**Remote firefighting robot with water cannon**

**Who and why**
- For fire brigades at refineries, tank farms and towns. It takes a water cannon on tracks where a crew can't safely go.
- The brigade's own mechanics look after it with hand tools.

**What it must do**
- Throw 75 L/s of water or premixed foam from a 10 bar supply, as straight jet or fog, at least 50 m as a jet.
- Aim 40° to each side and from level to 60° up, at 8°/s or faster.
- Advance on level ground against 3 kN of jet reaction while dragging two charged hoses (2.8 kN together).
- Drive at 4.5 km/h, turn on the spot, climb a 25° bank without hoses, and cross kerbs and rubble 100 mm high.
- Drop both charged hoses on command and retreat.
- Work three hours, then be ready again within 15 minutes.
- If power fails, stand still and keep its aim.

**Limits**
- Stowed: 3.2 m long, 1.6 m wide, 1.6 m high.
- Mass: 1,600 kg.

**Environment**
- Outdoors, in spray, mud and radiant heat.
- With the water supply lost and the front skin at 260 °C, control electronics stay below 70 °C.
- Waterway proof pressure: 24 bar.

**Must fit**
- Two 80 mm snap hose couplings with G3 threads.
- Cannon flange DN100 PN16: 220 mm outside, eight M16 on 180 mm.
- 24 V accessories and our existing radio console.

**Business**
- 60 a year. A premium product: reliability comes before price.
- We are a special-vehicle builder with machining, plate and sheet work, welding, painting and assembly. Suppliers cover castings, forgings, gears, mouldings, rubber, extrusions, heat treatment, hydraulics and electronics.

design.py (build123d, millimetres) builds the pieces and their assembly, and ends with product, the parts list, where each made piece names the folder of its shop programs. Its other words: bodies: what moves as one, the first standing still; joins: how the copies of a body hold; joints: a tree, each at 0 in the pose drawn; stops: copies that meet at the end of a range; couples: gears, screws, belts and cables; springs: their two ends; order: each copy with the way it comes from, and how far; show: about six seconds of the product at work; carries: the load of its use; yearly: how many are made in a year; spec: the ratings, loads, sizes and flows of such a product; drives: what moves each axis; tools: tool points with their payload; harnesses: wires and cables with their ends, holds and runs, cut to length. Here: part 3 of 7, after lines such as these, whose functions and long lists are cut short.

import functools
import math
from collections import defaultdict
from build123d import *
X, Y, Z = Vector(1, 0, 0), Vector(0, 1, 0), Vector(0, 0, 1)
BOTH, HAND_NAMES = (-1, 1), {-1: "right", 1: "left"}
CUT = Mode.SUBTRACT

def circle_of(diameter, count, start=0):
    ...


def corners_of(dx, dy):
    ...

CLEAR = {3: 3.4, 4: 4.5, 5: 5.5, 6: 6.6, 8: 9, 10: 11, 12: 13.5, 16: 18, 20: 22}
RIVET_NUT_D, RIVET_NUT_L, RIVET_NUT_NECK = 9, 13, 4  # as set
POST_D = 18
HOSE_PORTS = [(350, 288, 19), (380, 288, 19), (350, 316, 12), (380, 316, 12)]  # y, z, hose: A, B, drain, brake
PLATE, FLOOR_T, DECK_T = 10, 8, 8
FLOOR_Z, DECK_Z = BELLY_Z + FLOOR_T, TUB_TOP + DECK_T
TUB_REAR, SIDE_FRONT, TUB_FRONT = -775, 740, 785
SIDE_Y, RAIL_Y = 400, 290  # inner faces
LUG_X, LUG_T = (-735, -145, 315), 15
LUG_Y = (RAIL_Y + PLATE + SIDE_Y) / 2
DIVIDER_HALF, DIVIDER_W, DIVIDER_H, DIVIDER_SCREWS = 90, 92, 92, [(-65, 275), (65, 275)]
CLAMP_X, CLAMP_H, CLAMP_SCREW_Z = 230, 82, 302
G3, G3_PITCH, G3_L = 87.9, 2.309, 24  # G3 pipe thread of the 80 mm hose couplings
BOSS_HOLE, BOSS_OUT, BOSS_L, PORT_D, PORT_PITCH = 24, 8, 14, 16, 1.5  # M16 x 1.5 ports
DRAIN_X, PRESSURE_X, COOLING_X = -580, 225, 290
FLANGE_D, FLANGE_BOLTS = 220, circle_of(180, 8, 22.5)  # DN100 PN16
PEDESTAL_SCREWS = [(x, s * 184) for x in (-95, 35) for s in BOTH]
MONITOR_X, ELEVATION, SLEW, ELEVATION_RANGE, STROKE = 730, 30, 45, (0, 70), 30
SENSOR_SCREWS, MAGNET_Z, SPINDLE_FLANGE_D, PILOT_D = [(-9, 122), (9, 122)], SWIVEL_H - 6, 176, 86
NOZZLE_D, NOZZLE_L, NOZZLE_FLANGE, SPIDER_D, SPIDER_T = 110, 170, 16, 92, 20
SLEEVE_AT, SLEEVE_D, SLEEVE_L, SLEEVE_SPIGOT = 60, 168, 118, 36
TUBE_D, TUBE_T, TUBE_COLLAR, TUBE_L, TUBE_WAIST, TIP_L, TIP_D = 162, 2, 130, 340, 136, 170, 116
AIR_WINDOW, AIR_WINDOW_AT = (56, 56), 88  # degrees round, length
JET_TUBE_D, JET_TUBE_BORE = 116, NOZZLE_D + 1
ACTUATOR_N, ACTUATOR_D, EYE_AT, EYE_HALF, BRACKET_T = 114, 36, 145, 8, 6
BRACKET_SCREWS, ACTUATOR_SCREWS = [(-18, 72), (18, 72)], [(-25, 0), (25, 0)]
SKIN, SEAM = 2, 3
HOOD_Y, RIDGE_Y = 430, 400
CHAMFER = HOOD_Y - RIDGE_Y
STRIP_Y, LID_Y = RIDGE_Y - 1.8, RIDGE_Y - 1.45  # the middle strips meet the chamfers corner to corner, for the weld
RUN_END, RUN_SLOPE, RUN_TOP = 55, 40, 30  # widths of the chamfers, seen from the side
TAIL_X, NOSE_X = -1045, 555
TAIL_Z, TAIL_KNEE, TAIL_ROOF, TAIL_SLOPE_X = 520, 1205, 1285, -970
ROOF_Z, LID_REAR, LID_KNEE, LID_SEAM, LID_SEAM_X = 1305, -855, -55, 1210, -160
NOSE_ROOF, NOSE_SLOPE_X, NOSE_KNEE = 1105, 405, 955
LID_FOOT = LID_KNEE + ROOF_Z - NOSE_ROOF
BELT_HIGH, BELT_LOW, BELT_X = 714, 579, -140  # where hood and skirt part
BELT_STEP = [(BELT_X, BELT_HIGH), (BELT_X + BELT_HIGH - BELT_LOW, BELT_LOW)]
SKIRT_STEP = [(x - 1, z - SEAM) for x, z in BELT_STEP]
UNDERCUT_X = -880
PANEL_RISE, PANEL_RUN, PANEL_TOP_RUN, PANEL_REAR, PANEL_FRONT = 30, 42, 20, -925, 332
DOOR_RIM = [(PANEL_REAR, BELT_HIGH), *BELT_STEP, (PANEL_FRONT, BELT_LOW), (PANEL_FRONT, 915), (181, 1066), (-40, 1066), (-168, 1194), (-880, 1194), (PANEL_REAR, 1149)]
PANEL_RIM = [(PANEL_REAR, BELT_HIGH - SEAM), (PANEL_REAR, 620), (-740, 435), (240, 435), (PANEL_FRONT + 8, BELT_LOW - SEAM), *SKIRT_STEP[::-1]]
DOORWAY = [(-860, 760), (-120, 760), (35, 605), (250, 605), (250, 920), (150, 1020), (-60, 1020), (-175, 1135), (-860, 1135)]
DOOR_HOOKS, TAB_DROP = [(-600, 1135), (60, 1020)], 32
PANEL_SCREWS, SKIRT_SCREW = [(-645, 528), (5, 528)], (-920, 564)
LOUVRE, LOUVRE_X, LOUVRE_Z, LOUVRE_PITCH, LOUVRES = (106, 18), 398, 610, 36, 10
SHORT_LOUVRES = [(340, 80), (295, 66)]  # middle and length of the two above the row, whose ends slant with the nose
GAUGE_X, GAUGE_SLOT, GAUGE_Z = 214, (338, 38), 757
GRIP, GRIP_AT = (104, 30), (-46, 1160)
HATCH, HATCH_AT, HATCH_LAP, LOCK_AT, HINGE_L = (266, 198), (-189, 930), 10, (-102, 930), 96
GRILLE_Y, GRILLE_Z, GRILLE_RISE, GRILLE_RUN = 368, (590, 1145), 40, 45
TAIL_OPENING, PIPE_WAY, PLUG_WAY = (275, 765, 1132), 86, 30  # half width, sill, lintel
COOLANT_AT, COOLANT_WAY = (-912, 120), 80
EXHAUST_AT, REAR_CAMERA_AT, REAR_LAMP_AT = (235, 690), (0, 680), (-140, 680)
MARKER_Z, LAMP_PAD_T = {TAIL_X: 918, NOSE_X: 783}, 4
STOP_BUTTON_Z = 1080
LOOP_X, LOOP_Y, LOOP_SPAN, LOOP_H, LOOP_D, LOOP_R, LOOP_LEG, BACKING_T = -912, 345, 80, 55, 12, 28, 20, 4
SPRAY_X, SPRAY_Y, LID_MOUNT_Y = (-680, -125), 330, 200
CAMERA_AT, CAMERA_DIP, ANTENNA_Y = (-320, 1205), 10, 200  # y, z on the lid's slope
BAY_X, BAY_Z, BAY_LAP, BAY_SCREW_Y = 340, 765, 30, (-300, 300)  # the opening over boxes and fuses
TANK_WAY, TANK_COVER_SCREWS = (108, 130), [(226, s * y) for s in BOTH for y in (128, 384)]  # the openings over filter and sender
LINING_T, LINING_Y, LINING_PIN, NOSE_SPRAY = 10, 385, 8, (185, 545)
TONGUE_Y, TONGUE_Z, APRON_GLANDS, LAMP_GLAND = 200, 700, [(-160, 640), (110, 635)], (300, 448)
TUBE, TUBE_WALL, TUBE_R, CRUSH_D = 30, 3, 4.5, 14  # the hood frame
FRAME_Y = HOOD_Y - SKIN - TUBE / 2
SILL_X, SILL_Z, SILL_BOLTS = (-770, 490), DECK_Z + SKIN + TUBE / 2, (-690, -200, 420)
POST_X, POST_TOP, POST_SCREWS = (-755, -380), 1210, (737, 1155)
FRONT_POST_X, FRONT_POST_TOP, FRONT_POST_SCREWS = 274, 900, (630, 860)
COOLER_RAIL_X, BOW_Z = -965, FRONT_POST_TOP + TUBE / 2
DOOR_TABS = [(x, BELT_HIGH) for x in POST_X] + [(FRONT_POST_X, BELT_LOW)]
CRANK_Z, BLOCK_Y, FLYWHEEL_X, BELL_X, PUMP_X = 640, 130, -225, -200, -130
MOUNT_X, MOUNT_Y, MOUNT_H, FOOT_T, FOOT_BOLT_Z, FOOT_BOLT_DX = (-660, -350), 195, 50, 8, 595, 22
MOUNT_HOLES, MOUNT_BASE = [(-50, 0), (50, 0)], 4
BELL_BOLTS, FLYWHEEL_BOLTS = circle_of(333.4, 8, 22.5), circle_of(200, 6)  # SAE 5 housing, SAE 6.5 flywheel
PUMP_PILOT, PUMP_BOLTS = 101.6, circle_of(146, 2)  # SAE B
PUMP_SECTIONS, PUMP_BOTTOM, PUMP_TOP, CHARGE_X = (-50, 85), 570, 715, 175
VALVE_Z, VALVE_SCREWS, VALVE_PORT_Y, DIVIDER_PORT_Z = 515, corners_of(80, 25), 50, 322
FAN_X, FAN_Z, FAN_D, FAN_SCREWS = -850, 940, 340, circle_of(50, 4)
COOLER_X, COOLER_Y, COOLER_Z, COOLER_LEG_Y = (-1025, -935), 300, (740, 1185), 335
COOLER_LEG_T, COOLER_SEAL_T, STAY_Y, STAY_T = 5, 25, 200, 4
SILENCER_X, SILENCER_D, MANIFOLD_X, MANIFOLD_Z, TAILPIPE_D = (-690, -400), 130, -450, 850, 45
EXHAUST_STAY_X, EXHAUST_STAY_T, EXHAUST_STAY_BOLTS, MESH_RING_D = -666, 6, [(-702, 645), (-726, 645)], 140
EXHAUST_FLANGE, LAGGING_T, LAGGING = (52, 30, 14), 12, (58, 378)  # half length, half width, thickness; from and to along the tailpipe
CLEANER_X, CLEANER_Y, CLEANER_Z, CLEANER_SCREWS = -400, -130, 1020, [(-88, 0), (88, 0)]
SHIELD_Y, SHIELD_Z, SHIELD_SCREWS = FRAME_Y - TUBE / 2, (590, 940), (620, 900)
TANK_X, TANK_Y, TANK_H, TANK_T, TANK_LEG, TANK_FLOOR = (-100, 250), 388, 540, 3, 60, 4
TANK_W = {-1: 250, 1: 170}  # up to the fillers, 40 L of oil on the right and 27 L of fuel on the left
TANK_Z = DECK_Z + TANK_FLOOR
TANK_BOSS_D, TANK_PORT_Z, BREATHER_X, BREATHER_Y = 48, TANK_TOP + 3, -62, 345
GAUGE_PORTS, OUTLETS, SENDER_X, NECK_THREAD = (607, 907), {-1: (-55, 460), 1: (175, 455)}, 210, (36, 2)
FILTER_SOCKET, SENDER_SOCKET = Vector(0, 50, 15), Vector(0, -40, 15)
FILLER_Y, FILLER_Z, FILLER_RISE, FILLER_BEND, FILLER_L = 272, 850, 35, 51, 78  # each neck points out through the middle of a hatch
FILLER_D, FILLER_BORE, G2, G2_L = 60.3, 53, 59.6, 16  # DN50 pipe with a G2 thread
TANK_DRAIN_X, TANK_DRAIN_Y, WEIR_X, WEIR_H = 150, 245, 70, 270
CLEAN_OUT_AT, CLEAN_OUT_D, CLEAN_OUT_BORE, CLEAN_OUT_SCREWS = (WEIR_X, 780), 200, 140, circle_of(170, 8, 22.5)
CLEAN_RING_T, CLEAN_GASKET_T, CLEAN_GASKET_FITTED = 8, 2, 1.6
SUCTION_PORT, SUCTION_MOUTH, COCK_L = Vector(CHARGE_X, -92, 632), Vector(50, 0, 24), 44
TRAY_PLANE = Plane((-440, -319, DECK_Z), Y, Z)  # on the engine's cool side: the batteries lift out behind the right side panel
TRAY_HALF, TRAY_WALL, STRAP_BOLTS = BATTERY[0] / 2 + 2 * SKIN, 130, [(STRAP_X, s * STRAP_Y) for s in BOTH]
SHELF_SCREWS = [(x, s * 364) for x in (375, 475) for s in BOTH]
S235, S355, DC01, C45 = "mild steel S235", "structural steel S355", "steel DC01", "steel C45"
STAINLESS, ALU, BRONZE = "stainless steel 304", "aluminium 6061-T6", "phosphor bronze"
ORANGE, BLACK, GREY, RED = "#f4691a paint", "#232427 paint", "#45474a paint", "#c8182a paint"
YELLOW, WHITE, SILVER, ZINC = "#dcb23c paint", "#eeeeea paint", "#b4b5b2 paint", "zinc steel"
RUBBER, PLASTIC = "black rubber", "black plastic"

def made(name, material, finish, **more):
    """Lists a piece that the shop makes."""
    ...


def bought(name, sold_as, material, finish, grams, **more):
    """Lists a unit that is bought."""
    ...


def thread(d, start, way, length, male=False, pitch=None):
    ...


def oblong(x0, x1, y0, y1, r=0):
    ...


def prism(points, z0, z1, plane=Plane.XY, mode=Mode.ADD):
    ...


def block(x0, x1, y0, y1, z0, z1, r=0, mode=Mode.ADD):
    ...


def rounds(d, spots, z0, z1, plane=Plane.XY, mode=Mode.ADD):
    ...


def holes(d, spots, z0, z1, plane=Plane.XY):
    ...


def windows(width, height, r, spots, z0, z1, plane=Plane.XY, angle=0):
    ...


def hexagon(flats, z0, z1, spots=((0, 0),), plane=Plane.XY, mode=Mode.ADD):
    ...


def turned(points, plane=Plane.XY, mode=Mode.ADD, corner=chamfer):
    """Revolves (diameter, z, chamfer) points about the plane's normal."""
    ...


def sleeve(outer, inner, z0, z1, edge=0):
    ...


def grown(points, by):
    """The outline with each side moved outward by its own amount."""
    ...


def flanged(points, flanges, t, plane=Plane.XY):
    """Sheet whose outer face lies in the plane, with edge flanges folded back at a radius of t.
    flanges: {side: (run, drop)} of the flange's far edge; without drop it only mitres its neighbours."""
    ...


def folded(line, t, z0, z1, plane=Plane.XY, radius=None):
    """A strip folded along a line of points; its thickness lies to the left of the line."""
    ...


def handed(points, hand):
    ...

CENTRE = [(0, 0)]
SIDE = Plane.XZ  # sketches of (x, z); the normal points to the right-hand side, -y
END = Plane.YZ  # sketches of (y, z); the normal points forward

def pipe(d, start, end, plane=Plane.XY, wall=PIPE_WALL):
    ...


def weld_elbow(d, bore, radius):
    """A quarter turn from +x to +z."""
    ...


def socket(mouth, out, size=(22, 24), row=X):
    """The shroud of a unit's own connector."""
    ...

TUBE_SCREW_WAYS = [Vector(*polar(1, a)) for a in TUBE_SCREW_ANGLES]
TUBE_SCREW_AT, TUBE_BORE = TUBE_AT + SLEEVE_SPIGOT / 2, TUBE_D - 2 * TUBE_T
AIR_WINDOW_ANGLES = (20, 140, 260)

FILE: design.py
@made("Air collar", "aluminium 5052-H32", SILVER)
def make_air_collar():
    with BuildPart() as collar:
        pipe(TUBE_D, 0, TUBE_COLLAR, wall=TUBE_T)
        for way in TUBE_SCREW_WAYS:
            holes(CLEAR[8], CENTRE, 0, TUBE_D, Plane((0, 0, SLEEVE_SPIGOT / 2), z_dir=way))
        for angle in AIR_WINDOW_ANGLES:
            with BuildSketch(SIDE.rotated((0, 0, angle - AIR_WINDOW[0] / 2))):
                with Locations((TUBE_D / 2, AIR_WINDOW_AT)):
                    Rectangle(10, AIR_WINDOW[1])
            revolve(revolution_arc=AIR_WINDOW[0], mode=CUT)
    return collar.part


@made("Jet tube", ALU, SILVER)
def make_jet_tube():
    """Fills the sleeve's flare and carries its bore past the air windows: wherever the sleeve stands, the water
    leaves straight and ahead of them, and draws its air through the 9000 mm2 round this tube.."""
    seat, end = SLEEVE_SPIGOT, TUBE_COLLAR
    with BuildPart() as tube:
        turned([(JET_TUBE_BORE, seat - 10), (JET_TUBE_BORE + 2, seat - 10), (JET_TUBE_BORE + 22, seat), (TUBE_BORE - 10, seat), (TUBE_BORE - 10, seat + 4), (TUBE_BORE - 0.3, seat + 4),
                (TUBE_BORE - 0.3, seat + 9, 0.5), (JET_TUBE_D, seat + 9, 2), (JET_TUBE_D, end, 0.5), (JET_TUBE_BORE, end)])
    return tube.part


SPUN_END = 8  # what is cut off a spun cone with its closed end
FOAM_CONE, TIP_CONE = (TUBE_WAIST, TUBE_D, TUBE_L - TUBE_COLLAR), (TIP_D, TUBE_WAIST, TIP_L)


def spun_cone(small, large, length):
    with BuildPart() as cone:
        turned([(small, SPUN_END), (large, SPUN_END + length), (large - 2 * TUBE_T, SPUN_END + length), (small - 2 * TUBE_T, SPUN_END)])
    return cone.part


@made("Foam tube", "aluminium 3003-H14", SILVER)
def make_foam_tube():
    return spun_cone(*FOAM_CONE)


@made("Foam tip", "aluminium 3003-H14", SILVER)
def make_foam_tip():
    return spun_cone(*TIP_CONE)


ACTUATOR = "linear actuator 24 V 20 W, 500 N, 30 stroke, IP67, with adjustable end switches"
ACTUATOR_FOOT = NOZZLE_FLANGE + BRACKET_T
ACTUATOR_SOCKET = Vector(ACTUATOR_D / 2 + 12, 0, 58)


@made("Actuator bracket", ALU, "black anodised aluminium")
def make_actuator_bracket():
    with BuildPart() as bracket:
        prism([(-30, 60, 4), (30, 60, 4), (36, ACTUATOR_N + 26, 18), (-36, ACTUATOR_N + 26, 18)], 0, BRACKET_T)
        holes(ACTUATOR_D + 0.5, [(0, ACTUATOR_N)], 0, BRACKET_T)
        holes(CLEAR[6], BRACKET_SCREWS, 0, BRACKET_T)
        holes(4, [(x, ACTUATOR_N + y) for x, y in ACTUATOR_SCREWS], 0, BRACKET_T)
    return bracket.part


@bought("Actuator", ACTUATOR, "aluminium", "black anodised aluminium", 420)
def make_actuator():
    with BuildPart() as body:
        turned([(0, -30), (ACTUATOR_D, -30, 3), (ACTUATOR_D, 74, 3), (20, 74), (20, 90), (0, 90)])
        block(-31, 31, -12, 12, ACTUATOR_FOOT, ACTUATOR_FOOT + 4, 8)
        socket(ACTUATOR_SOCKET, X, (16, 20), Z)
        holes(12.1, CENTRE, 9.9, 90)
        holes(CLEAR[4], ACTUATOR_SCREWS, ACTUATOR_FOOT, ACTUATOR_FOOT + 4)
    return body.part


@bought("Actuator rod", ACTUATOR, STAINLESS, "chrome", 90)
def make_actuator_rod():
    with BuildPart() as rod:
        rounds(12, CENTRE, 10 + STROKE, EYE_AT)
        rounds(18, [(0, EYE_AT)], -EYE_HALF, EYE_HALF, SIDE)
        holes(8.2, [(0, EYE_AT)], -EYE_HALF, EYE_HALF, SIDE)
    return rod.part


@made("Drive spacer", STAINLESS, "stainless steel")
def make_drive_spacer():
    with BuildPart() as spacer:
        sleeve(POST_D, CLEAR[8], 0, ACTUATOR_N - EYE_HALF - SLEEVE_D / 2, 0.3)
    return spacer.part


@bought("Star knob", "star knob 50 with long hub and M8 x 15 stud", "PA6-GF30", "#9c9794 plastic", 70, threads=[thread(8, (0, 0, 0), -Z, 15, True)])
def make_star_knob():
    with BuildPart() as knob:
        turned([(0, -15), (8, -15), (8, 0), (30, 0), (26, 50), (54, 54), (54, 68, 3), (0, 68)])
        holes(16, circle_of(60, 6), 50, 68)
    return knob.part


SENSOR_LEAD = Vector(-15, 108, 15)


@bought("Index sensor", "Hall switch 5 V, IP67, with flying lead", "PBT-GF30", "#b01c24 plastic", 30)
def make_index_sensor():
    with BuildPart() as sensor:
        prism([(108, 0), (128, 0), (128, 4), (116, 4), (116, 20), (90, 20), (90, 9), (108, 9)], -15, 15, END)
        holes(CLEAR[4], SENSOR_SCREWS, 0, 4)
    return sensor.part


# ---------------------------------------------------------------- power pack and tanks

CRANK = Plane((0, 0, CRANK_Z), Y, X)
FAN_AXIS = Plane((0, 0, FAN_Z), Y, X)


def on(plane, spots, z=0):
    return [plane.from_local_coords((*p[:2], z)) for p in spots]


ENGINE_FOOT_BOLTS = [(Vector(x + dx * FOOT_BOLT_DX, s * BLOCK_Y, FOOT_BOLT_Z), -s * Y) for x in MOUNT_X for s in BOTH for dx in BOTH]
MANIFOLD_BOLTS = [(MANIFOLD_X + x, EXHAUST_AT[0] + y) for x, y in corners_of(39, 18)]
STARTER_STUD, EARTH_STUD, ENGINE_SOCKET = Vector(-400, -178, 790), Vector(-235, 70, 840), Vector(-256, 0, 900)
BLOCK_STUDS, DECK_EARTH, START_SOCKET = [Vector(-722, -BLOCK_Y, z) for z in (655, 610)], Vector(-750, -270, DECK_Z), Vector(-256, -55, 900)
ENGINE_THREADS = [
    *[thread(10, p, way, 20) for p, way in ENGINE_FOOT_BOLTS],
    *[thread(8, (x, BLOCK_Y, z), -Y, 18) for x, z in EXHAUST_STAY_BOLTS],
    *[thread(10, p, -X, 22) for p in on(CRANK, BELL_BOLTS, BELL_X)],
    *[thread(8, p, -X, 18) for p in on(CRANK, FLYWHEEL_BOLTS, FLYWHEEL_X)],
    *[thread(6, p, X, 14) for p in on(FAN_AXIS, FAN_SCREWS, FAN_X)],
    *[thread(8, (CLEANER_X + x, y, CLEANER_Z), -Z, 16) for x, y in CLEANER_SCREWS],
    *[thread(8, p, Z, 16, True) for p in (STARTER_STUD, EARTH_STUD)],
    *[thread(8, p, -Y, 16, True) for p in BLOCK_STUDS],
]


def threaded(threads):
    """The tapped holes and studs of a bought unit."""
    for t in threads:
        way = Vector(t["to"]) - Vector(t["from"])
        rounds(t["d"], CENTRE, 0, way.length, Plane(t["from"], z_dir=way), Mode.ADD if t["male"] else CUT)


def exhaust_flange(z0, z1):
    dx, dy, _ = EXHAUST_FLANGE
    block(MANIFOLD_X - dx, MANIFOLD_X + dx, EXHAUST_AT[0] - dy, EXHAUST_AT[0] + dy, z0, z1, 12)


@bought("Engine", "three-cylinder water-cooled diesel 1.6 L, 25 kW at 2600 rpm, with 24 V starter and alternator", "cast iron", "#4d5a66 paint", 150000, threads=ENGINE_THREADS)
def make_engine():
    half = [(80, 450, 12), (110, 555), (BLOCK_Y, 555), (BLOCK_Y, 690, 20), (100, 750, 20), (100, 860), (108, 860), (108, 950), (82, 950), (76, CLEANER_Z, 18)]
    with BuildPart() as engine:
        prism(half + handed(half, -1)[::-1], -740, -270, END)
        turned([(0, -270), (330, -270), (356, -250), (356, BELL_X), (314, BELL_X), (314, -250), (280, -250), (280, FLYWHEEL_X), (0, FLYWHEEL_X)], CRANK)
        prism([(-90, 570, 40), (90, 570, 40), (125, 850, 30), (-125, 850, 30)], -775, -740, END)  # gear case
        for d, y, z, root in ((130, 0, CRANK_Z, -775), (110, 0, FAN_Z, -740), (70, -185, 860, -780)):
            turned([(0, -815), (d, -815), (d - 16, -805), (d, -795), (50, -795), (50, root), (0, root)], Plane((0, y, z), Y, X))
        rounds(72, CENTRE, FAN_X, -815, FAN_AXIS)
        rounds(120, [(-185, 860)], -780, -655, END)  # alternator
        block(-735, -700, -150, -95, 830, 856)
        rounds(88, [(-172, 705)], -460, -262, END)  # starter and its solenoid
        block(-420, -300, -200, -156, 740, STARTER_STUD.Z, 8)
        block(-250, -220, 55, 85, 780, EARTH_STUD.Z, 6)
        block(-680, -340, -155, -100, 885, 945, 15)  # inlet manifold
        block(-680, -340, 100, 165, 880, 935, 20)  # exhaust manifold
        block(MANIFOLD_X - 26, MANIFOLD_X + 26, 150, EXHAUST_AT[0] + 26, MANIFOLD_Z + 12, 925, 22)
        exhaust_flange(MANIFOLD_Z, MANIFOLD_Z + 12)
        block(-640, -500, -175, -95, 720, 830, 10)  # injection pump with stop solenoid and throttle actuator
        rounds(70, [(-300, 132)], 760, 870)  # fuel filter
        rounds(78, [(-540, 640)], BLOCK_Y, BLOCK_Y + 85, SIDE)  # oil filter
        rounds(44, [(-712, 0)], CLEANER_Z, CLEANER_Z + 12)  # thermostat
        socket(ENGINE_SOCKET, X, (40, 22), Y)
        socket(START_SOCKET, X, row=Y)  # starter solenoid and glow plugs
        threaded(ENGINE_THREADS)
        holes(CLEAR[8], MANIFOLD_BOLTS, MANIFOLD_Z, MANIFOLD_Z + 12)
    return engine.part


@made("Engine foot", S355, BLACK)
def make_engine_foot():
    low = DECK_Z + MOUNT_H
    with BuildPart() as foot:
        folded([(BLOCK_Y, FOOT_BOLT_Z + 20), (BLOCK_Y, low), (MOUNT_Y + 35, low)], FOOT_T, -40, 40, END, 16)
        holes(CLEAR[12], [(0, MOUNT_Y)], low, low + FOOT_T)
        holes(CLEAR[10], [(s * FOOT_BOLT_DX, FOOT_BOLT_Z) for s in BOTH], -BLOCK_Y - FOOT_T, -BLOCK_Y, SIDE)
    return foot.part


MOUNT_THREADS = [thread(12, (0, 0, MOUNT_H), -Z, 20)]


@bought("Engine mount", "fail-safe anti-vibration mount 70 x 50, M12 socket, flange with holes 100 apart", "rubber NR", RUBBER, 560, threads=MOUNT_THREADS)
def make_engine_mount():
    with BuildPart() as mount:
        turned([(0, 0), (70, 0), (70, 4), (60, 14), (60, MOUNT_H - 14), (70, MOUNT_H - 4), (70, MOUNT_H), (0, MOUNT_H)])
        block(-64, 64, -36, 36, 0, MOUNT_BASE, 25)
        holes(CLEAR[8], MOUNT_HOLES, 0, MOUNT_BASE)
        threaded(MOUNT_THREADS)
    return mount.part


@bought("Fan", "engine fan 340, seven blades", "PA6-GF30", PLASTIC, 650)
def make_fan():
    with BuildPart() as fan:
        turned([(0, 0), (110, 0), (110, 44), (100, 44), (100, 5), (0, 5)])
        for k in range(7):
            prism(oblong(53, FAN_D / 2 - 4, -34, 34, 0), -1.5, 1.5, Plane(Pos(0, 0, 22) * Rot(0, 0, 360 * k / 7) * Pos(-4, 0) * Rot(32, 0, 0)))
        holes(CLEAR[6], FAN_SCREWS, 0, 5)
    return fan.part


@bought("Flexible coupling", "flywheel flange coupling SAE 6.5 with splined hub", "PA6-GF30", PLASTIC, 1900)
def make_flexible_coupling():
    with BuildPart() as coupling:
        turned([(22, 0), (216, 0), (216, 10), (110, 10), (100, 36), (65, 36), (65, 76, 2), (22, 76)])
        holes(CLEAR[8], FLYWHEEL_BOLTS, 0, 10)
    return coupling.part


BELL_L = PUMP_X - BELL_X
BELL_THREADS = [thread(12, (*p, BELL_L), -Z, 16) for p in PUMP_BOLTS]


@bought("Bell housing", "bell housing SAE 5 to SAE B", "aluminium", "aluminium", 4200, threads=BELL_THREADS)
def make_bell_housing():
    with BuildPart() as bell:
        turned([(296, -4), (313.8, -4, 1), (313.8, 0), (356, 0), (356, 12), (308, 12), (200, BELL_L), (PUMP_PILOT, BELL_L), (PUMP_PILOT, BELL_L - 16), (205, BELL_L - 16), (296, 5)])
        holes(CLEAR[10], BELL_BOLTS, 0, 12)
        threaded(BELL_THREADS)
    return bell.part


PUMP_THREADS = [thread(10, (*p, PUMP_BOTTOM), Z, 20) for p in VALVE_SCREWS]


@bought("Tandem pump", "tandem variable piston pump 2 x 20 cm3 with charge pump and 24 V proportional control", "cast iron", "#2c2e31 paint", 29000, threads=PUMP_THREADS)
def make_tandem_pump():
    with BuildPart() as pump:
        turned([(0, PUMP_X - 56), (22, PUMP_X - 56, 1), (22, PUMP_X - 9), (PUMP_PILOT - 0.05, PUMP_X - 9, 1), (PUMP_PILOT - 0.05, PUMP_X), (110, PUMP_X), (110, 150), (0, 150)], CRANK)
        prism([(-102, 0, 16), (0, -72, 60), (102, 0, 16), (0, 72, 60)], PUMP_X, PUMP_X + 14, CRANK)
        for x in PUMP_SECTIONS:
            prism(oblong(-60, 60, PUMP_BOTTOM, PUMP_TOP, 14), x - 58, x + 62, END)
            block(x - 22, x + 22, -34, 34, PUMP_TOP, PUMP_TOP + 42, 4)
            rounds(36, [(x, PUMP_TOP + 22)], -82, 82, SIDE)
            socket((x, 0, PUMP_TOP + 56), Z, row=X)
        prism(oblong(-42, 42, -45, 45, 14), 150, CHARGE_X + 24, CRANK)
        block(CHARGE_X - 20, CHARGE_X + 20, SUCTION_PORT.Y - 20, 0, SUCTION_PORT.Z, SUCTION_PORT.Z + 40, 18)  # the charge pump's suction elbow
        holes(CLEAR[12], PUMP_BOLTS, PUMP_X, PUMP_X + 14, CRANK)
        threaded(PUMP_THREADS)
    return pump.part


BRAKE_SOCKET = Vector(125, 32, VALVE_Z + 27)


@bought("Valve block", "valve block with 18 MPa cross-line reliefs, towing bypass and 24 V brake valve", "aluminium", "aluminium", 5200)
def make_valve_block():
    with BuildPart() as valves:
        block(-95, 95, -68, 68, VALVE_Z, PUMP_BOTTOM, 4)
        hexagon(24, -84, 84, [(x, VALVE_Z + 27) for x in (-50, 0, 50)], SIDE)
        rounds(38, [(0, BRAKE_SOCKET.Z)], 95, 148, END)
        socket(BRAKE_SOCKET, Y, (16, 20), X)
        holes(CLEAR[10], VALVE_SCREWS, VALVE_Z, PUMP_BOTTOM)
    return valves.part


RAIL_FACE = RAIL_Y + PLATE - LUG_Y
DIVIDER_THREADS = [thread(8, (x, RAIL_FACE, z - FLOOR_Z), Y, 18) for x, z in DIVIDER_SCREWS]
CLAMP_THREADS = [thread(8, (0, RAIL_FACE, CLAMP_SCREW_Z - FLOOR_Z), Y, 18)]


@bought("Flow divider", "flow divider and combiner 50:50, 50 L/min, with drain and brake galleries", "aluminium", "aluminium", 4300, threads=DIVIDER_THREADS)
def make_flow_divider():
    with BuildPart() as divider:
        block(-DIVIDER_HALF, DIVIDER_HALF, RAIL_FACE, RAIL_FACE + DIVIDER_W, 0, DIVIDER_H, 3)
        hexagon(30, DIVIDER_H, DIVIDER_H + 16)
        threaded(DIVIDER_THREADS)
    return divider.part


@bought("Hose clamp", "split hose clamp for 2 x 19 and 2 x 12 hoses, with M8 steel insert", "PP", "#2d7a46 plastic", 130, threads=CLAMP_THREADS)
def make_hose_clamp():
    with BuildPart() as clamp:
        block(-15, 15, RAIL_FACE, 46, 0, CLAMP_H, 3)
        for y, z, d in HOSE_PORTS:
            holes(d, [(y - LUG_Y, z - FLOOR_Z)], -15, 15, END)
        threaded(CLAMP_THREADS)
    return clamp.part


COOLER_THREADS = [thread(8, (COOLER_RAIL_X, s * STAY_Y, COOLER_Z[1]), -Z, 15) for s in BOTH]


@bought("Cooler", "radiator and oil cooler pack 600 x 445 with fan shroud", "aluminium", "#1b1c1e paint", 14000, threads=COOLER_THREADS)
def make_cooler():
    with BuildPart() as cooler:
        prism(oblong(-COOLER_Y, COOLER_Y, *COOLER_Z, 10), *COOLER_X, END)
        windows(2 * COOLER_Y - 50, 7, 2, [(0, COOLER_Z[0] + 45 + 18 * k) for k in range(20)], COOLER_X[0], COOLER_X[1] - 20, END)
        pipe(FAN_D + 26, COOLER_X[1], FAN_X - 20, FAN_AXIS, 3)
        holes(FAN_D + 20, CENTRE, COOLER_X[1] - 25, COOLER_X[1], FAN_AXIS)
        x, y = COOLANT_AT
        block(COOLER_X[1], x + 22, y - 22, y + 22, COOLER_Z[1] - 35, COOLER_Z[1])
        turned([(0, 0), (36, 0), (36, 66), (56, 66), (56, 86, 3), (0, 86)], Plane((x, y, COOLER_Z[1])))  # filler neck and pressure cap
        block(COOLER_RAIL_X - 25, COOLER_RAIL_X + 25, -COOLER_LEG_Y - 20, COOLER_LEG_Y + 20, COOLER_Z[0], COOLER_Z[0] + 8, 6)
        holes(CLEAR[10], [(COOLER_RAIL_X, s * COOLER_LEG_Y) for s in BOTH], COOLER_Z[0], COOLER_Z[0] + 8)
        threaded(COOLER_THREADS)
    return cooler.part


@made("Cooler seal", "foam", RUBBER)
def make_cooler_seal():
    """Squeezed between cooler and tail, so that the fan's air can't come back round the cooler."""
    half, sill, _ = TAIL_OPENING
    rim = oblong(2 - COOLER_Y, COOLER_Y - 2, COOLER_Z[0] + 2, COOLER_Z[1] - 2, 10)
    with BuildPart() as seal:
        prism(rim, -COOLER_SEAL_T, 0, END)
        prism(oblong(-half, half, sill, sum(COOLER_Z) - sill, 6), -COOLER_SEAL_T, 0, END, CUT)
    return seal.part


@bought("Access plug", "blanking grommet for an 80 hole in 2 mm sheet", "rubber EPDM", RUBBER, 45)
def make_access_plug():
    """Over the radiator's cap."""
    d = COOLANT_WAY
    with BuildPart() as bung:
        turned([(0, 0), (d - 10, 0), (d - 10, -SKIN - 4), (d - 1, -SKIN - 4), (d + 3, -SKIN), (d, -SKIN), (d, 0), (d + 12, 0), (d + 8, 2.5), (0, 2.5)])
    return bung.part


@made("Cooler stay", S235, BLACK)
def make_cooler_stay():
    high = POST_TOP + TUBE - STAY_T
    with BuildPart() as stay:
        folded([(COOLER_RAIL_X - 15, COOLER_Z[1]), (COOLER_X[1], COOLER_Z[1]), (SPRAY_X[0] - 60, high), (SPRAY_X[0] + TUBE / 2, high)], STAY_T, -12.5, 12.5, SIDE)
        holes(CLEAR[8] + 1, [(COOLER_RAIL_X, 0)], COOLER_Z[1], COOLER_Z[1] + STAY_T)
    return stay.part


@made("Cooler leg", S235, BLACK)
def make_cooler_leg():
    back = -TUBE / 2 - COOLER_LEG_T
    with BuildPart() as leg:
        folded([(35, COOLER_Z[0]), (back - 12, COOLER_Z[0]), (back - 12, 680), (back, 620), (back, SKIRT_SCREW[1] - 10)], COOLER_LEG_T, -25, 25, SIDE)
        holes(CLEAR[10] + 1, CENTRE, COOLER_Z[0] - COOLER_LEG_T, COOLER_Z[0])
    return leg.part


SILENCER_THREADS = [thread(8, (*p, MANIFOLD_Z), -Z, EXHAUST_FLANGE[2]) for p in MANIFOLD_BOLTS]


@bought("Silencer", "exhaust silencer 130 x 290 with spark arrester", STAINLESS, "stainless steel", 4200, threads=SILENCER_THREADS)
def make_silencer():
    rear, front = SILENCER_X
    with BuildPart() as silencer:
        turned([(0, front), (SILENCER_D, front, 10), (SILENCER_D, rear, 10), (TAILPIPE_D + 4, rear), (TAILPIPE_D + 4, rear - 30), (TAILPIPE_D + 0.2, rear - 30), (TAILPIPE_D + 0.2, rear), (0, rear)], Plane((0, *EXHAUST_AT), Y, X))
        rounds(TAILPIPE_D, [(MANIFOLD_X, EXHAUST_AT[0])], EXHAUST_AT[1], MANIFOLD_Z)
        exhaust_flange(MANIFOLD_Z - EXHAUST_FLANGE[2], MANIFOLD_Z)
        threaded(SILENCER_THREADS)
    return silencer.part


@made("Exhaust stay", STAINLESS, "stainless steel")
def make_exhaust_stay():
    """Carries the silencer's far end from the engine block, so that the exhaust's weight lies between two supports."""
    (y, z), reach, low = EXHAUST_AT, MESH_RING_D / 2 + 17, FOOT_BOLT_Z + 27
    with BuildPart() as stay:
        folded([(EXHAUST_STAY_BOLTS[1][0] - 14, BLOCK_Y), (EXHAUST_STAY_X, BLOCK_Y), (EXHAUST_STAY_X, y)], EXHAUST_STAY_T, low, low + 58, radius=9)
        web = [(y - reach, low), (y - 45, z - reach, 30), (y + reach, z - reach, 80), (y + reach, z + reach, 80), (y - reach, z + reach, 80)]
        prism(web, EXHAUST_STAY_X - EXHAUST_STAY_T, EXHAUST_STAY_X, END)
        holes(MESH_RING_D, [EXHAUST_AT], EXHAUST_STAY_X - EXHAUST_STAY_T, EXHAUST_STAY_X, END)
        holes(CLEAR[8], EXHAUST_STAY_BOLTS, -BLOCK_Y - EXHAUST_STAY_T, -BLOCK_Y, SIDE)
    return stay.part


@bought("Mesh ring", "exhaust support ring 130 x 140 x 16 of knitted stainless wire, in a shell with a crimping rim", STAINLESS, "stainless steel", 130)
def make_mesh_ring():
    """The hot silencer grows 1.5 mm through it."""
    with BuildPart() as ring:
        turned([(SILENCER_D, -11, 1), (MESH_RING_D, -11, 0.5), (MESH_RING_D, 0), (MESH_RING_D + 8, 0), (MESH_RING_D + 8, 5), (SILENCER_D, 5, 1)])
    return ring.part


TAILPIPE_L = SILENCER_X[0] - TAIL_X + GRILLE_RISE - 6


@made("Tailpipe", STAINLESS, "stainless steel")
def make_tailpipe():
    with BuildPart() as tail:
        pipe(TAILPIPE_D, 0, TAILPIPE_L, wall=1.5)
    return tail.part


@bought("Pipe lagging", "exhaust lagging 45 x 12 of silica fibre in a stainless foil shell with necks for crimping, 800 C", "silica fibre", "stainless steel", 220)
def make_pipe_lagging():
    """Its foil reaches 145 C on a pipe at 450, and the cooler's foam seal above it 65."""
    (start, end), neck, shell = LAGGING, TAILPIPE_D + 1.6, TAILPIPE_D + 2 * LAGGING_T
    with BuildPart() as lagging:
        turned([(TAILPIPE_D, start), (neck, start), (neck, start + 8), (shell, start + 8, 3), (shell, end - 8, 3), (neck, end - 8), (neck, end), (TAILPIPE_D, end)])
    return lagging.part


@bought("Exhaust clamp", "stepped exhaust band clamp 45 / 49", STAINLESS, "stainless steel", 120)
def make_exhaust_clamp():
    with BuildPart() as clamp:
        turned([(TAILPIPE_D + 4, -20), (TAILPIPE_D + 6, -20), (TAILPIPE_D + 6, 1), (TAILPIPE_D + 2, 5), (TAILPIPE_D + 2, 24), (TAILPIPE_D, 24), (TAILPIPE_D, 4), (TAILPIPE_D + 4, 0)])
        block(TAILPIPE_D / 2 + 2.5, TAILPIPE_D / 2 + 15, -10, 10, -16, 16, 2)
    return clamp.part


@made("Heat shield", STAINLESS, "stainless steel")
def make_heat_shield():
    with BuildPart() as shield:
        folded([(SHIELD_Y - 30, SHIELD_Z[0] - 30), *((SHIELD_Y, z) for z in SHIELD_Z), (SHIELD_Y - 50, SHIELD_Z[1] + 50)], SKIN, POST_X[0] - TUBE / 2, POST_X[1] + TUBE / 2, END)
        holes(CLEAR[6] + 1, [(x, z) for x in POST_X for z in SHIELD_SCREWS], -SHIELD_Y, SKIN - SHIELD_Y, SIDE)
    return shield.part


@bought("Air cleaner", "dry air cleaner 130 x 260 with bracket and outlet elbow", "PP", PLASTIC, 1500)
def make_air_cleaner():
    """Lies along the inlet manifold, where the rocker cover screens it from the exhaust."""
    with BuildPart() as cleaner:
        turned([(0, -160), (138, -160, 10), (138, -110), (130, -108), (130, 95, 8), (48, 95), (48, 158, 4), (0, 158)], Plane((0, CLEANER_Y, 72), Y, -X))
        rounds(44, [(-131, CLEANER_Y)], 945 - CLEANER_Z, 72)
        rounds(48, [(70, CLEANER_Y)], 72, 165)
        block(-102, 102, -25, 25, 0, 6, 8)
        block(-40, 40, CLEANER_Y, 25, 6, 30)
        holes(CLEAR[8], CLEANER_SCREWS, 0, 6)
    return cleaner.part


def tank_wall(leg, ports=(), filler_y=None):
    """Half of a tank's wall: its web lies on y = 0 and its legs reach to y = leg, to either side. ports: (diameter, x, z) in the web."""
    with BuildPart() as wall:
        folded([(TANK_X[0], leg), (TANK_X[0], 0), (TANK_X[1], 0), (TANK_X[1], leg)][:: 1 if leg > 0 else -1], TANK_T, TANK_Z, TANK_Z + TANK_H)
        for d, x, z in ports:
            holes(d, [(x, z)], -TANK_T, TANK_T, SIDE)
        if filler_y:
            holes(FILLER_BORE, [(filler_y, FILLER_Z)], TANK_X[0], TANK_X[0] + TANK_T, END)
    return wall.part


def tank_back(side, outlet_d):
    return tank_wall(side * (TANK_W[side] - TANK_LEG), [(outlet_d, *OUTLETS[side])], side * (FILLER_Y - TANK_Y + TANK_W[side]))

@made("Oil tank front", S235, GREY)
def make_oil_tank_front():
    return tank_wall(TANK_LEG, [(BOSS_HOLE, GAUGE_X, z) for z in GAUGE_PORTS] + [(CLEAN_OUT_BORE, *CLEAN_OUT_AT)])


@made("Oil tank back", S235, GREY)
def make_oil_tank_back():
    return tank_back(-1, TANK_BOSS_D + 0.4)


@made("Fuel tank front", S235, GREY)
def make_fuel_tank_front():
    """Unbroken steel toward the fire: the sender gives the level."""
    return tank_wall(-TANK_LEG)


@made("Fuel tank back", S235, GREY)
def make_fuel_tank_back():
    return tank_back(1, BOSS_HOLE)


def tank_middle(side):
    return side * (TANK_Y - TANK_W[side] / 2)


def tank_screws(side):
    return [(x, s * (TANK_W[side] / 2 - 30)) for x in (TANK_X[0] - 15, TANK_X[1] + 15) for s in BOTH]


def tank_floor(side):
    half = TANK_W[side] / 2 + 5
    with BuildPart() as floor:
        block(TANK_X[0] - 30, TANK_X[1] + 30, -half, half, 0, TANK_FLOOR, 8)
        holes(CLEAR[8], tank_screws(side), 0, TANK_FLOOR)
        holes(BOSS_HOLE, [(TANK_DRAIN_X, side * TANK_DRAIN_Y - tank_middle(side))], 0, TANK_FLOOR)
    return floor.part


def tank_roof(side):
    half = TANK_W[side] / 2 + 4
    with BuildPart() as roof:
        block(TANK_X[0] - 4, TANK_X[1] + 4, -half, half, -TANK_T, 0, 8)
        holes(TANK_BOSS_D + 0.4, [(BREATHER_X, side * BREATHER_Y - tank_middle(side)), (SENDER_X, 0)], -TANK_T, 0)
    return roof.part


@made("Oil tank floor", S235, GREY)
def make_oil_tank_floor():
    return tank_floor(-1)


@made("Fuel tank floor", S235, GREY)
def make_fuel_tank_floor():
    return tank_floor(1)


@made("Oil tank roof", S235, GREY)
def make_oil_tank_roof():
    return tank_roof(-1)


@made("Fuel tank roof", S235, GREY)
def make_fuel_tank_roof():
    return tank_roof(1)


@made("Tank boss", S235, GREY)
def make_tank_boss():
    with BuildPart() as boss:
        sleeve(TANK_BOSS_D, NECK_THREAD[0], -BOSS_L, 0)
    return boss.part


TANK_THREAD = [thread(NECK_THREAD[0], (0, 0, 0), -Z, 12, True, NECK_THREAD[1])]


def tank_unit(dip_d, dip_l, head_d, head_h):
    turned([(0, -dip_l), (dip_d, -dip_l), (dip_d, -12), (NECK_THREAD[0], -12), (NECK_THREAD[0], 0), (head_d, 0), (head_d, head_h, 4), (0, head_h)])


@bought("Breather", "tank breather M36 x 2 with filter and roll-over valve", "PA6-GF30", PLASTIC, 90, threads=TANK_THREAD)
def make_breather():
    with BuildPart() as unit:
        tank_unit(26, 30, 56, 36)
    return unit.part


@bought("Filler elbow", "butt-weld elbow DN50 60.3 x 3.6, 90 degrees, short radius", S235, GREY, 410)
def make_filler_elbow():
    return weld_elbow(FILLER_D, FILLER_BORE, FILLER_BEND)


@made("Filler neck", S235, GREY, threads=[thread(G2, (0, 0, FILLER_L), -Z, G2_L, True, G3_PITCH)])
def make_filler_neck():
    relief = FILLER_L - G2_L
    with BuildPart() as neck:
        turned([(50, 0), (61, 0), (61, relief - 5), (56, relief - 5), (56, relief), (G2, relief), (G2, FILLER_L, 1.5), (50, FILLER_L)])
    return neck.part


@bought("Filler cap", "filler cap G2 with gasket", "aluminium", YELLOW, 130, threads=[thread(G2, (0, 0, 0), -Z, G2_L, False, G3_PITCH)])
def make_filler_cap():
    with BuildPart() as cap:
        turned([(0, 0), (G2, 0), (G2, -G2_L), (74, -G2_L), (74, 8, 3), (0, 8)])
        holes(10, circle_of(80, 10), -G2_L, 8)
    return cap.part


@bought("Suction valve", "angle ball valve DN25, M36 x 2, with 125 micron suction strainer", "brass", "brass", 720, threads=TANK_THREAD)
def make_suction_valve():
    """The charge pump's 21 L/min pass it at 0.7 m/s."""
    with BuildPart() as valve:
        tank_unit(32, 150, 46, 44)
        rounds(36, [(0, SUCTION_MOUTH.Z)], 0, SUCTION_MOUTH.X, END)
        block(-34, -20, -16, 16, SUCTION_MOUTH.Z - 4, SUCTION_MOUTH.Z + 4, 3)
    return valve.part


@made("Tank baffle", S235, GREY)
def make_tank_baffle():
    """Parts the return from the suction; both sides drain through its cut corners."""
    half = TANK_W[-1] / 2 - TANK_T
    side = [(half - 20, 0), (half, 20), (half, WEIR_H)]
    with BuildPart() as plate:
        prism(side + handed(side, -1)[::-1], 0, TANK_T, END)
    return plate.part


def clean_out_disc(t, bore, screw_hole):
    with BuildPart() as disc:
        sleeve(CLEAN_OUT_D, bore, 0, t)
        holes(screw_hole, CLEAN_OUT_SCREWS, 0, t)
    return disc.part


@made("Cleaning ring", S235, GREY)
def make_cleaning_ring():
    return clean_out_disc(CLEAN_RING_T, CLEAN_OUT_BORE, 6)


@made("Cleaning gasket", "rubber NBR", RUBBER)
def make_cleaning_gasket():
    return clean_out_disc(CLEAN_GASKET_T, CLEAN_OUT_BORE, CLEAR[6])


@made("Cleaning cover", S235, GREY)
def make_cleaning_cover():
    return clean_out_disc(TANK_T, 0, CLEAR[6])


@bought("Return filter", "tank-top return filter 10 micron with temperature sender, M36 x 2", "aluminium", "aluminium", 750, threads=TANK_THREAD)
def make_return_filter():
    with BuildPart() as unit:
        tank_unit(30, 420, 78, 80)
        block(-46, 0, -16, 16, 40, 72, 3)
        socket(FILTER_SOCKET, Y, (16, 20))
    return unit.part


@bought("Fuel sender", "fuel level sender 10-180 ohm with return pipe, M36 x 2", STAINLESS, "stainless steel", 380, threads=TANK_THREAD)
def make_fuel_sender():
    with BuildPart() as unit:
        tank_unit(22, 500, 56, 30)
        socket(SENDER_SOCKET, -Y, (16, 20))
    return unit.part


@bought("Level gauge", "oil level gauge, 300 between its banjo screws", "aluminium", "#e6e6e0 plastic", 260)
def make_level_gauge():
    with BuildPart() as gauge:
        block(-14, 14, GAUGE_PORTS[0] - 16, GAUGE_PORTS[1] + 16, 0, 16, 10)
        block(-5, 5, GAUGE_PORTS[0] + 25, GAUGE_PORTS[1] - 25, 13, 16, 4, CUT)
        holes(PORT_D + 0.5, [(0, z) for z in GAUGE_PORTS], 0, 16)
    return gauge.part


@bought("Banjo screw", "banjo screw M16 x 1.5 with sealing washers", "steel", ZINC, 45, threads=[thread(PORT_D, (0, 0, -14), -Z, 14, True, PORT_PITCH)])
def make_banjo_screw():
    with BuildPart() as screw:
        rounds(PORT_D, CENTRE, -28, 0)
        hexagon(22, 0, 7)
        holes(8, CENTRE, -28, -6)
    return screw.part


MOUNT_BOLTS = [(x + dx, s * MOUNT_Y) for x in MOUNT_X for s in BOTH for dx, _ in MOUNT_HOLES]
DECK_TAPS = [(x, s * FRAME_Y) for x in SILL_BOLTS for s in BOTH] + [(x, tank_middle(s) + y) for s in BOTH for x, y in tank_screws(s)] + [(p.X, p.Y) for p in on(TRAY_PLANE, STRAP_BOLTS)] + SHELF_SCREWS + MOUNT_BOLTS
DECK_BOLTS = [(x, s * LUG_Y) for x in LUG_X for s in BOTH]


@made("Deck", S235, BLACK)
def make_deck():
    notch = FLANGE_D / 2 + 6
    half = [(TUB_REAR, HOOD_Y), (NOSE_X - RUN_END, HOOD_Y), (NOSE_X, SIDE_Y + PLATE), (TUB_FRONT, SIDE_Y + PLATE, 5), (TUB_FRONT, notch), (MONITOR_X - notch, notch, 60)]
    with BuildPart() as deck:
        prism(half + [(p[0], -p[1], *p[2:]) for p in half[::-1]], -DECK_T, 0)
        windows(190, 240, 25, CENTRE, -DECK_T, 0)
        windows(135, 70, 25, [((PRESSURE_X + COOLING_X) / 2 + 5, 0)], -DECK_T, 0)
        windows(300, 220, 25, [(sum(MOUNT_X) / 2, 0)], -DECK_T, 0)
        holes(CLEAR[12], DECK_BOLTS + [(MONITOR_X + x, y) for x, y in PEDESTAL_SCREWS], -DECK_T, 0)
        holes(8, DECK_TAPS, -DECK_T, 0)
        holes(50, [(TANK_DRAIN_X, s * TANK_DRAIN_Y) for s in BOTH], -DECK_T, 0)
    return deck.part


# ---------------------------------------------------------------- hood
# Side pieces lie in x, y with their outer face at z = 0; hand is 1 on the right side and -1 on the left.

HOOD_PROFILE = [(TAIL_X, BELT_LOW), (NOSE_X, BELT_LOW), (NOSE_X, NOSE_KNEE), (NOSE_SLOPE_X, NOSE_ROOF), (LID_FOOT, NOSE_ROOF), (LID_KNEE, TAIL_ROOF), (TAIL_SLOPE_X, TAIL_ROOF), (TAIL_X, TAIL_KNEE)]
HOOD_FACE = grown(HOOD_PROFILE, [0, -RUN_END, -RUN_SLOPE, -RUN_TOP, 0, -RUN_TOP, -RUN_SLOPE, -RUN_END])
SEAM_LOW = NOSE_ROOF - RUN_TOP
LID_LINE = [(LID_SEAM_X + LID_SEAM - SEAM_LOW, SEAM_LOW), (LID_SEAM_X, LID_SEAM), (LID_REAR, LID_SEAM)]
STUD_HOLE, BUTTON_HOLE, GLAND_HOLE = 12.5, 22.5, 20.5


def corner_plane(x, z, hand):
    """The middle of the chamfer at the tail or nose, in a side piece's frame."""
    way = math.copysign(1, x)
    return Plane((hand * (x - way * RUN_END / 2), z, -CHAMFER / 2), Y, (hand * way * CHAMFER, 0, RUN_END))


def hood_side(hand):
    face = [(TAIL_X + RUN_END, BELT_HIGH), *BELT_STEP, *HOOD_FACE[1:4], *LID_LINE, (LID_REAR, TAIL_ROOF - RUN_TOP), *HOOD_FACE[6:]]
    runs = {3: RUN_END, 4: RUN_SLOPE, 5: RUN_TOP, 9: RUN_TOP, 10: RUN_SLOPE, 11: RUN_END}
    with BuildPart() as side:
        flanged(handed(face, hand), {6: (RUN_TOP, 0), **{k: (run, CHAMFER) for k, run in runs.items()}}, SKIN)
        prism([(hand * x, z, 15) for x, z in DOORWAY], -SKIN, 0, mode=CUT)
        windows(*LOUVRE, 3, [(hand * LOUVRE_X, LOUVRE_Z + k * LOUVRE_PITCH) for k in range(LOUVRES)], -SKIN, 0)
        for k, (x, length) in enumerate(SHORT_LOUVRES, LOUVRES):
            slot = oblong(x - length / 2, x + length / 2, -LOUVRE[1] / 2, LOUVRE[1] / 2)
            prism([(hand * (along - up), LOUVRE_Z + k * LOUVRE_PITCH + up, 2) for along, up, _ in slot], -SKIN, 0, mode=CUT)
        holes(CLEAR[6] + 1, handed(HOOD_SCREWS, hand), -SKIN, 0)
        for x, z in MARKER_Z.items():
            holes(STUD_HOLE, CENTRE, -2 * SKIN, SKIN, corner_plane(x, z, hand))
        if hand < 0:
            holes(BUTTON_HOLE, CENTRE, -2 * SKIN, SKIN, corner_plane(TAIL_X, STOP_BUTTON_Z, hand))
    return side.part


HOOD_SCREWS = [(x, z) for x in POST_X for z in POST_SCREWS] + [(FRONT_POST_X, z) for z in FRONT_POST_SCREWS]


@made("Hood side right", DC01, ORANGE)
def make_hood_side_right():
    return hood_side(1)


@made("Hood side left", DC01, ORANGE)
def make_hood_side_left():
    return hood_side(-1)


@made("Hood tail", DC01, ORANGE)
def make_hood_tail():
    half, sill, lintel = TAIL_OPENING
    with BuildPart() as tail:
        folded([(LID_REAR, TAIL_ROOF), *HOOD_PROFILE[6:], (TAIL_X, BELT_HIGH)], SKIN, -STRIP_Y, STRIP_Y, SIDE)
        prism(oblong(-half, half, sill, lintel, 15), TAIL_X, TAIL_X + SKIN, END, CUT)
        holes(CLEAR[LOOP_D], [(LOOP_X + dx, y) for dx, y in corners_of(LOOP_SPAN / 2, LOOP_Y)], TAIL_ROOF - SKIN, TAIL_ROOF)
        holes(COOLANT_WAY, [COOLANT_AT], TAIL_ROOF - SKIN, TAIL_ROOF)
        windows(PIPE_WAY, PIPE_WAY, 5, [EXHAUST_AT], TAIL_X, TAIL_X + SKIN, END)
    return tail.part


ANTENNA_PLANE = Plane(((NOSE_SLOPE_X + NOSE_X) / 2, ANTENNA_Y, (NOSE_ROOF + NOSE_KNEE) / 2), Y, X + Z).offset(SKIN)
BAY_FRONT_SCREWS, BAY_ROOF_SCREWS = [(y, BAY_Z - BAY_LAP / 2) for y in BAY_SCREW_Y], [(BAY_X - BAY_LAP / 2, y) for y in BAY_SCREW_Y]
CAMERA_PLANE = Plane((LID_KNEE + ROOF_Z - CAMERA_AT[1], *CAMERA_AT), Y, X + Z)


@made("Hood nose", DC01, ORANGE)
def make_hood_nose():
    with BuildPart() as nose:
        prism(oblong(-STRIP_Y, STRIP_Y, BELT_LOW, BAY_Z), NOSE_X - SKIN, NOSE_X, END)
        prism(oblong(-TONGUE_Y - SEAM, TONGUE_Y + SEAM, DECK_Z, TONGUE_Z + SEAM, 10 + SEAM), NOSE_X - SKIN, NOSE_X, END, CUT)
        holes(RIVET_NUT_D, BAY_FRONT_SCREWS, NOSE_X - SKIN, NOSE_X, END)
    return nose.part


@made("Nose roof", DC01, ORANGE)
def make_nose_roof():
    with BuildPart() as roof:
        block(LID_FOOT - 20, BAY_X, -LID_Y, LID_Y, NOSE_ROOF - SKIN, NOSE_ROOF)
        holes(RIVET_NUT_D, BAY_ROOF_SCREWS + TANK_COVER_SCREWS, NOSE_ROOF - SKIN, NOSE_ROOF)
        windows(*TANK_WAY, 20, [(SENDER_X, tank_middle(s)) for s in BOTH], NOSE_ROOF - SKIN, NOSE_ROOF)
    return roof.part


@made("Tank cover", DC01, ORANGE)
def make_tank_cover():
    """With it off, the return filter and the fuel sender lift straight out through the roof."""
    with BuildPart() as cover:
        block(LID_FOOT, BAY_X - BAY_LAP - SEAM, -STRIP_Y, STRIP_Y, 0, SKIN, 4)
        holes(CLEAR[6] + 1, TANK_COVER_SCREWS, 0, SKIN)
    return cover.part


@made("Nose cover", DC01, ORANGE)
def make_nose_cover():
    front, top = NOSE_X + SKIN, NOSE_ROOF + SKIN
    knees = grown(HOOD_PROFILE, [SKIN] * len(HOOD_PROFILE))[2:4]
    with BuildPart() as cover:
        folded([(front, BAY_Z - BAY_LAP), *knees, (BAY_X - BAY_LAP, top)], SKIN, -STRIP_Y, STRIP_Y, SIDE)
        holes(CLEAR[6] + 1, BAY_FRONT_SCREWS, NOSE_X, front, END)
        holes(CLEAR[6] + 1, BAY_ROOF_SCREWS, NOSE_ROOF, top)
        holes(STUD_HOLE, CENTRE, -2 * SKIN, SKIN, ANTENNA_PLANE)
    return cover.part


# Silica aerogel felt, 0.025 W/mK and good for 650 C, foil inward; the shop cuts it as felt
# With the nose dry at 260 C it passes 0.45 kW/m2, and the boxes stay near 60 C in hood air of 50.
LININGS = {  # the sheet's inner face, and the pins on it
    "Nose lining": (Plane((NOSE_X - SKIN, 0, 0), -Y, -X), [(s * y, z) for s in BOTH for y, z in ((90, 734), (240, 734), (355, 734), (300, 615))]),
    "Cover lining": (Plane((NOSE_X, 0, (BAY_Z + NOSE_KNEE) / 2), -Y, -X), corners_of(115, 60) + corners_of(345, 60)),
    "Slope lining": (Plane(ANTENNA_PLANE.offset(-SKIN).origin - Y * ANTENNA_Y, -Y, -X - Z), corners_of(115, 70) + corners_of(345, 70)),
}


def lining(name, rim, ways=()):
    """ways: diameter and place of what passes through it.."""
    with BuildPart() as mat:
        prism(rim, 0, LINING_T)
        holes(LINING_PIN - 0.4, LININGS[name][1], 0, LINING_T)  # the felt grips its pins
        for d, spot in ways:
            holes(d, [spot], 0, LINING_T)
    return mat.part


@made("Nose lining", "felt", "aluminium")
def make_nose_lining():
    half = [(TONGUE_Y + 6, TONGUE_Z + 6, 15), (TONGUE_Y + 6, BELT_LOW + SEAM), (LINING_Y, BELT_LOW + SEAM), (LINING_Y, BAY_Z)]
    return lining("Nose lining", half + handed(half, -1)[::-1], [(14, p) for p in BAY_FRONT_SCREWS])


@made("Cover lining", "felt", "aluminium")
def make_cover_lining():
    half = (NOSE_KNEE - BAY_Z) / 2
    return lining("Cover lining", oblong(-LINING_Y, LINING_Y, 1 - half, half - 5, 3))


@made("Slope lining", "felt", "aluminium")
def make_slope_lining():
    half = round(math.hypot(NOSE_X - NOSE_SLOPE_X, NOSE_ROOF - NOSE_KNEE) / 2) - 5
    return lining("Slope lining", oblong(-LINING_Y, LINING_Y, -half, half, 3), [(36, (-ANTENNA_Y, 0))])


@bought("Lining pin", "projection weld pin 8 x 11 with a 14 head, unplated", "steel", "steel", 6)
def make_lining_pin():
    with BuildPart() as pin:
        turned([(0, 0), (14, 0), (14, 1), (LINING_PIN, 1), (LINING_PIN, LINING_T + 2, 0.8), (0, LINING_T + 2)])
    return pin.part


@bought("Lining clip", "push-on insulation clip 28 for an 8 mm pin", "stainless spring steel 301", "stainless steel", 2, flexible=True)
def make_lining_clip():
    with BuildPart() as washer:
        sleeve(28, LINING_PIN, 0, 0.4)
    return washer.part


def lid_side(hand):
    rim = [LID_LINE[2], LID_LINE[1], LID_LINE[0], (LID_FOOT + RUN_TOP, SEAM_LOW), (LID_KNEE, ROOF_Z), (LID_REAR, ROOF_Z)]
    face = grown(rim, [-SEAM, -SEAM, -SEAM, -RUN_TOP, -RUN_TOP, -SEAM])
    with BuildPart() as side:
        flanged(handed(face, hand), {2: (-RUN_TOP, 0), 3: (RUN_TOP, CHAMFER), 4: (RUN_TOP, CHAMFER)}, SKIN)
        windows(*GRIP, 5, handed([GRIP_AT], hand), -SKIN, 0, angle=-45 * hand)
    return side.part


@made("Lid side right", DC01, ORANGE)
def make_lid_side_right():
    return lid_side(1)


@made("Lid side left", DC01, ORANGE)
def make_lid_side_left():
    return lid_side(-1)


@made("Lid top", DC01, ORANGE)
def make_lid_top():
    rear = LID_REAR + SEAM
    with BuildPart() as top:
        folded([(LID_FOOT - SEAM, NOSE_ROOF + SEAM), (LID_KNEE, ROOF_Z), (rear, ROOF_Z), (rear, TAIL_ROOF - 5)], SKIN, -LID_Y, LID_Y, SIDE)
        holes(20, [(x, s * SPRAY_Y) for x in SPRAY_X for s in BOTH], ROOF_Z - SKIN, ROOF_Z)
        holes(CLEAR[6], [(x, s * LID_MOUNT_Y) for x in SPRAY_X for s in BOTH], ROOF_Z - SKIN, ROOF_Z)
        holes(STUD_HOLE, CENTRE, -2 * SKIN, SKIN, CAMERA_PLANE)
    return top.part


def raised_panel(rim, runs, hand):
    """A panel that stands off the side on bevels; runs: {side: width of its bevel}."""
    face = grown(rim, [-runs.get(k, 0) for k in range(len(rim))])
    flanged(handed(face, hand), {k: (run, PANEL_RISE - SKIN) for k, run in runs.items()}, SKIN)


def side_door(hand):
    with BuildPart() as door:
        raised_panel(DOOR_RIM, {3: PANEL_RUN, 4: RUN_TOP, 5: PANEL_TOP_RUN, 6: PANEL_TOP_RUN, 7: PANEL_TOP_RUN, 8: RUN_TOP, 9: PANEL_RUN}, hand)
        windows(*GAUGE_SLOT, 8, [(hand * GAUGE_X, GAUGE_Z)], -SKIN, 0, angle=90)  # to the oil gauge; on the left a vent
        windows(HATCH[0] - 2 * HATCH_LAP, HATCH[1] - 2 * HATCH_LAP, 14, handed([HATCH_AT], hand), -SKIN, 0)
    return door.part


@made("Side panel right", DC01, ORANGE)
def make_side_panel_right():
    return side_door(1)


@made("Side panel left", DC01, ORANGE)
def make_side_panel_left():
    return side_door(-1)


@made("Panel hook", DC01, ORANGE)
def make_panel_hook():
    """Reaches from the side panel up behind the top edge of the hood's opening."""
    with BuildPart() as hook:
        folded([(12, -SKIN - 0.3), (-3, -SKIN - 0.3), (-3, PANEL_RISE - SKIN), (-33, PANEL_RISE - SKIN)], SKIN, -25, 25, END)
    return hook.part


@made("Panel tab", DC01, ORANGE)
def make_panel_tab():
    """Reaches from the side panel's lower edge to a screw behind the skirt panel."""
    with BuildPart() as tab:
        folded([(-TAB_DROP - 12, 0), (-10, 0), (-10, PANEL_RISE - 2 * SKIN), (28, PANEL_RISE - 2 * SKIN)], SKIN, -9.5, 9.5, END)
        holes(CLEAR[6], [(0, -TAB_DROP)], 0, SKIN)
    return tab.part


def skirt_panel(hand):
    with BuildPart() as panel:
        raised_panel(PANEL_RIM, {0: PANEL_RUN, 1: PANEL_RUN, 2: PANEL_RUN - 6, 3: PANEL_RUN}, hand)
        holes(CLEAR[8], handed(PANEL_SCREWS, hand), -SKIN, 0)
    return panel.part


@made("Skirt panel right", DC01, BLACK)
def make_skirt_panel_right():
    return skirt_panel(1)


@made("Skirt panel left", DC01, BLACK)
def make_skirt_panel_left():
    return skirt_panel(-1)


SKIRT_HEEL = UNDERCUT_X + TAIL_Z - DECK_Z
TAIL_GLAND = Plane((-830, 90, TAIL_Z + UNDERCUT_X + 830), Y, -X - Z)


def skirt(hand):
    rear, front = TAIL_X + RUN_END, NOSE_X - RUN_END
    face = [(rear, BELT_HIGH - SEAM), (rear, TAIL_Z), (UNDERCUT_X, TAIL_Z), (SKIRT_HEEL, DECK_Z), (front, DECK_Z), (front, BELT_LOW - SEAM), *SKIRT_STEP[::-1]]
    with BuildPart() as side:
        flanged(handed(face, hand), {0: (RUN_END, CHAMFER), 3: (0, TUBE + SKIN), 4: (RUN_END, CHAMFER)}, SKIN)
        holes(CLEAR[8], handed([SKIRT_SCREW], hand), -SKIN, 0)
        holes(CLEAR[6], [(hand * x, z - TAB_DROP) for x, z in DOOR_TABS], -SKIN, 0)
        holes(CLEAR[8], [(hand * x, FRAME_Y - HOOD_Y) for x in SILL_BOLTS], -DECK_Z - SKIN, -DECK_Z, SIDE)
    return side.part


@made("Skirt right", DC01, BLACK)
def make_skirt_right():
    return skirt(1)


@made("Skirt left", DC01, BLACK)
def make_skirt_left():
    return skirt(-1)


@made("Tail skirt", DC01, BLACK)
def make_tail_skirt():
    wide = HOOD_Y - SKIN - 0.1
    with BuildPart() as tail:
        folded([(TAIL_X, BELT_HIGH - SEAM), (TAIL_X, TAIL_Z), (UNDERCUT_X, TAIL_Z), (SKIRT_HEEL - 8, DECK_Z + 8)], SKIN, -wide, wide, SIDE)
        for s in BOTH:
            prism([(TAIL_X - 1, s * STRIP_Y), (TAIL_X + 6, s * STRIP_Y), (TAIL_X + RUN_END + 8, s * HOOD_Y), (TAIL_X - 1, s * HOOD_Y)], TAIL_Z - 1, BELT_HIGH, mode=CUT)
        holes(STUD_HOLE, CENTRE, -2 * SKIN, SKIN, TAIL_GLAND)
        windows(PIPE_WAY, PIPE_WAY, 5, [EXHAUST_AT], TAIL_X, TAIL_X + SKIN, END)
        holes(PLUG_WAY, [REAR_CAMERA_AT, REAR_LAMP_AT], TAIL_X, TAIL_X + SKIN, END)
    return tail.part
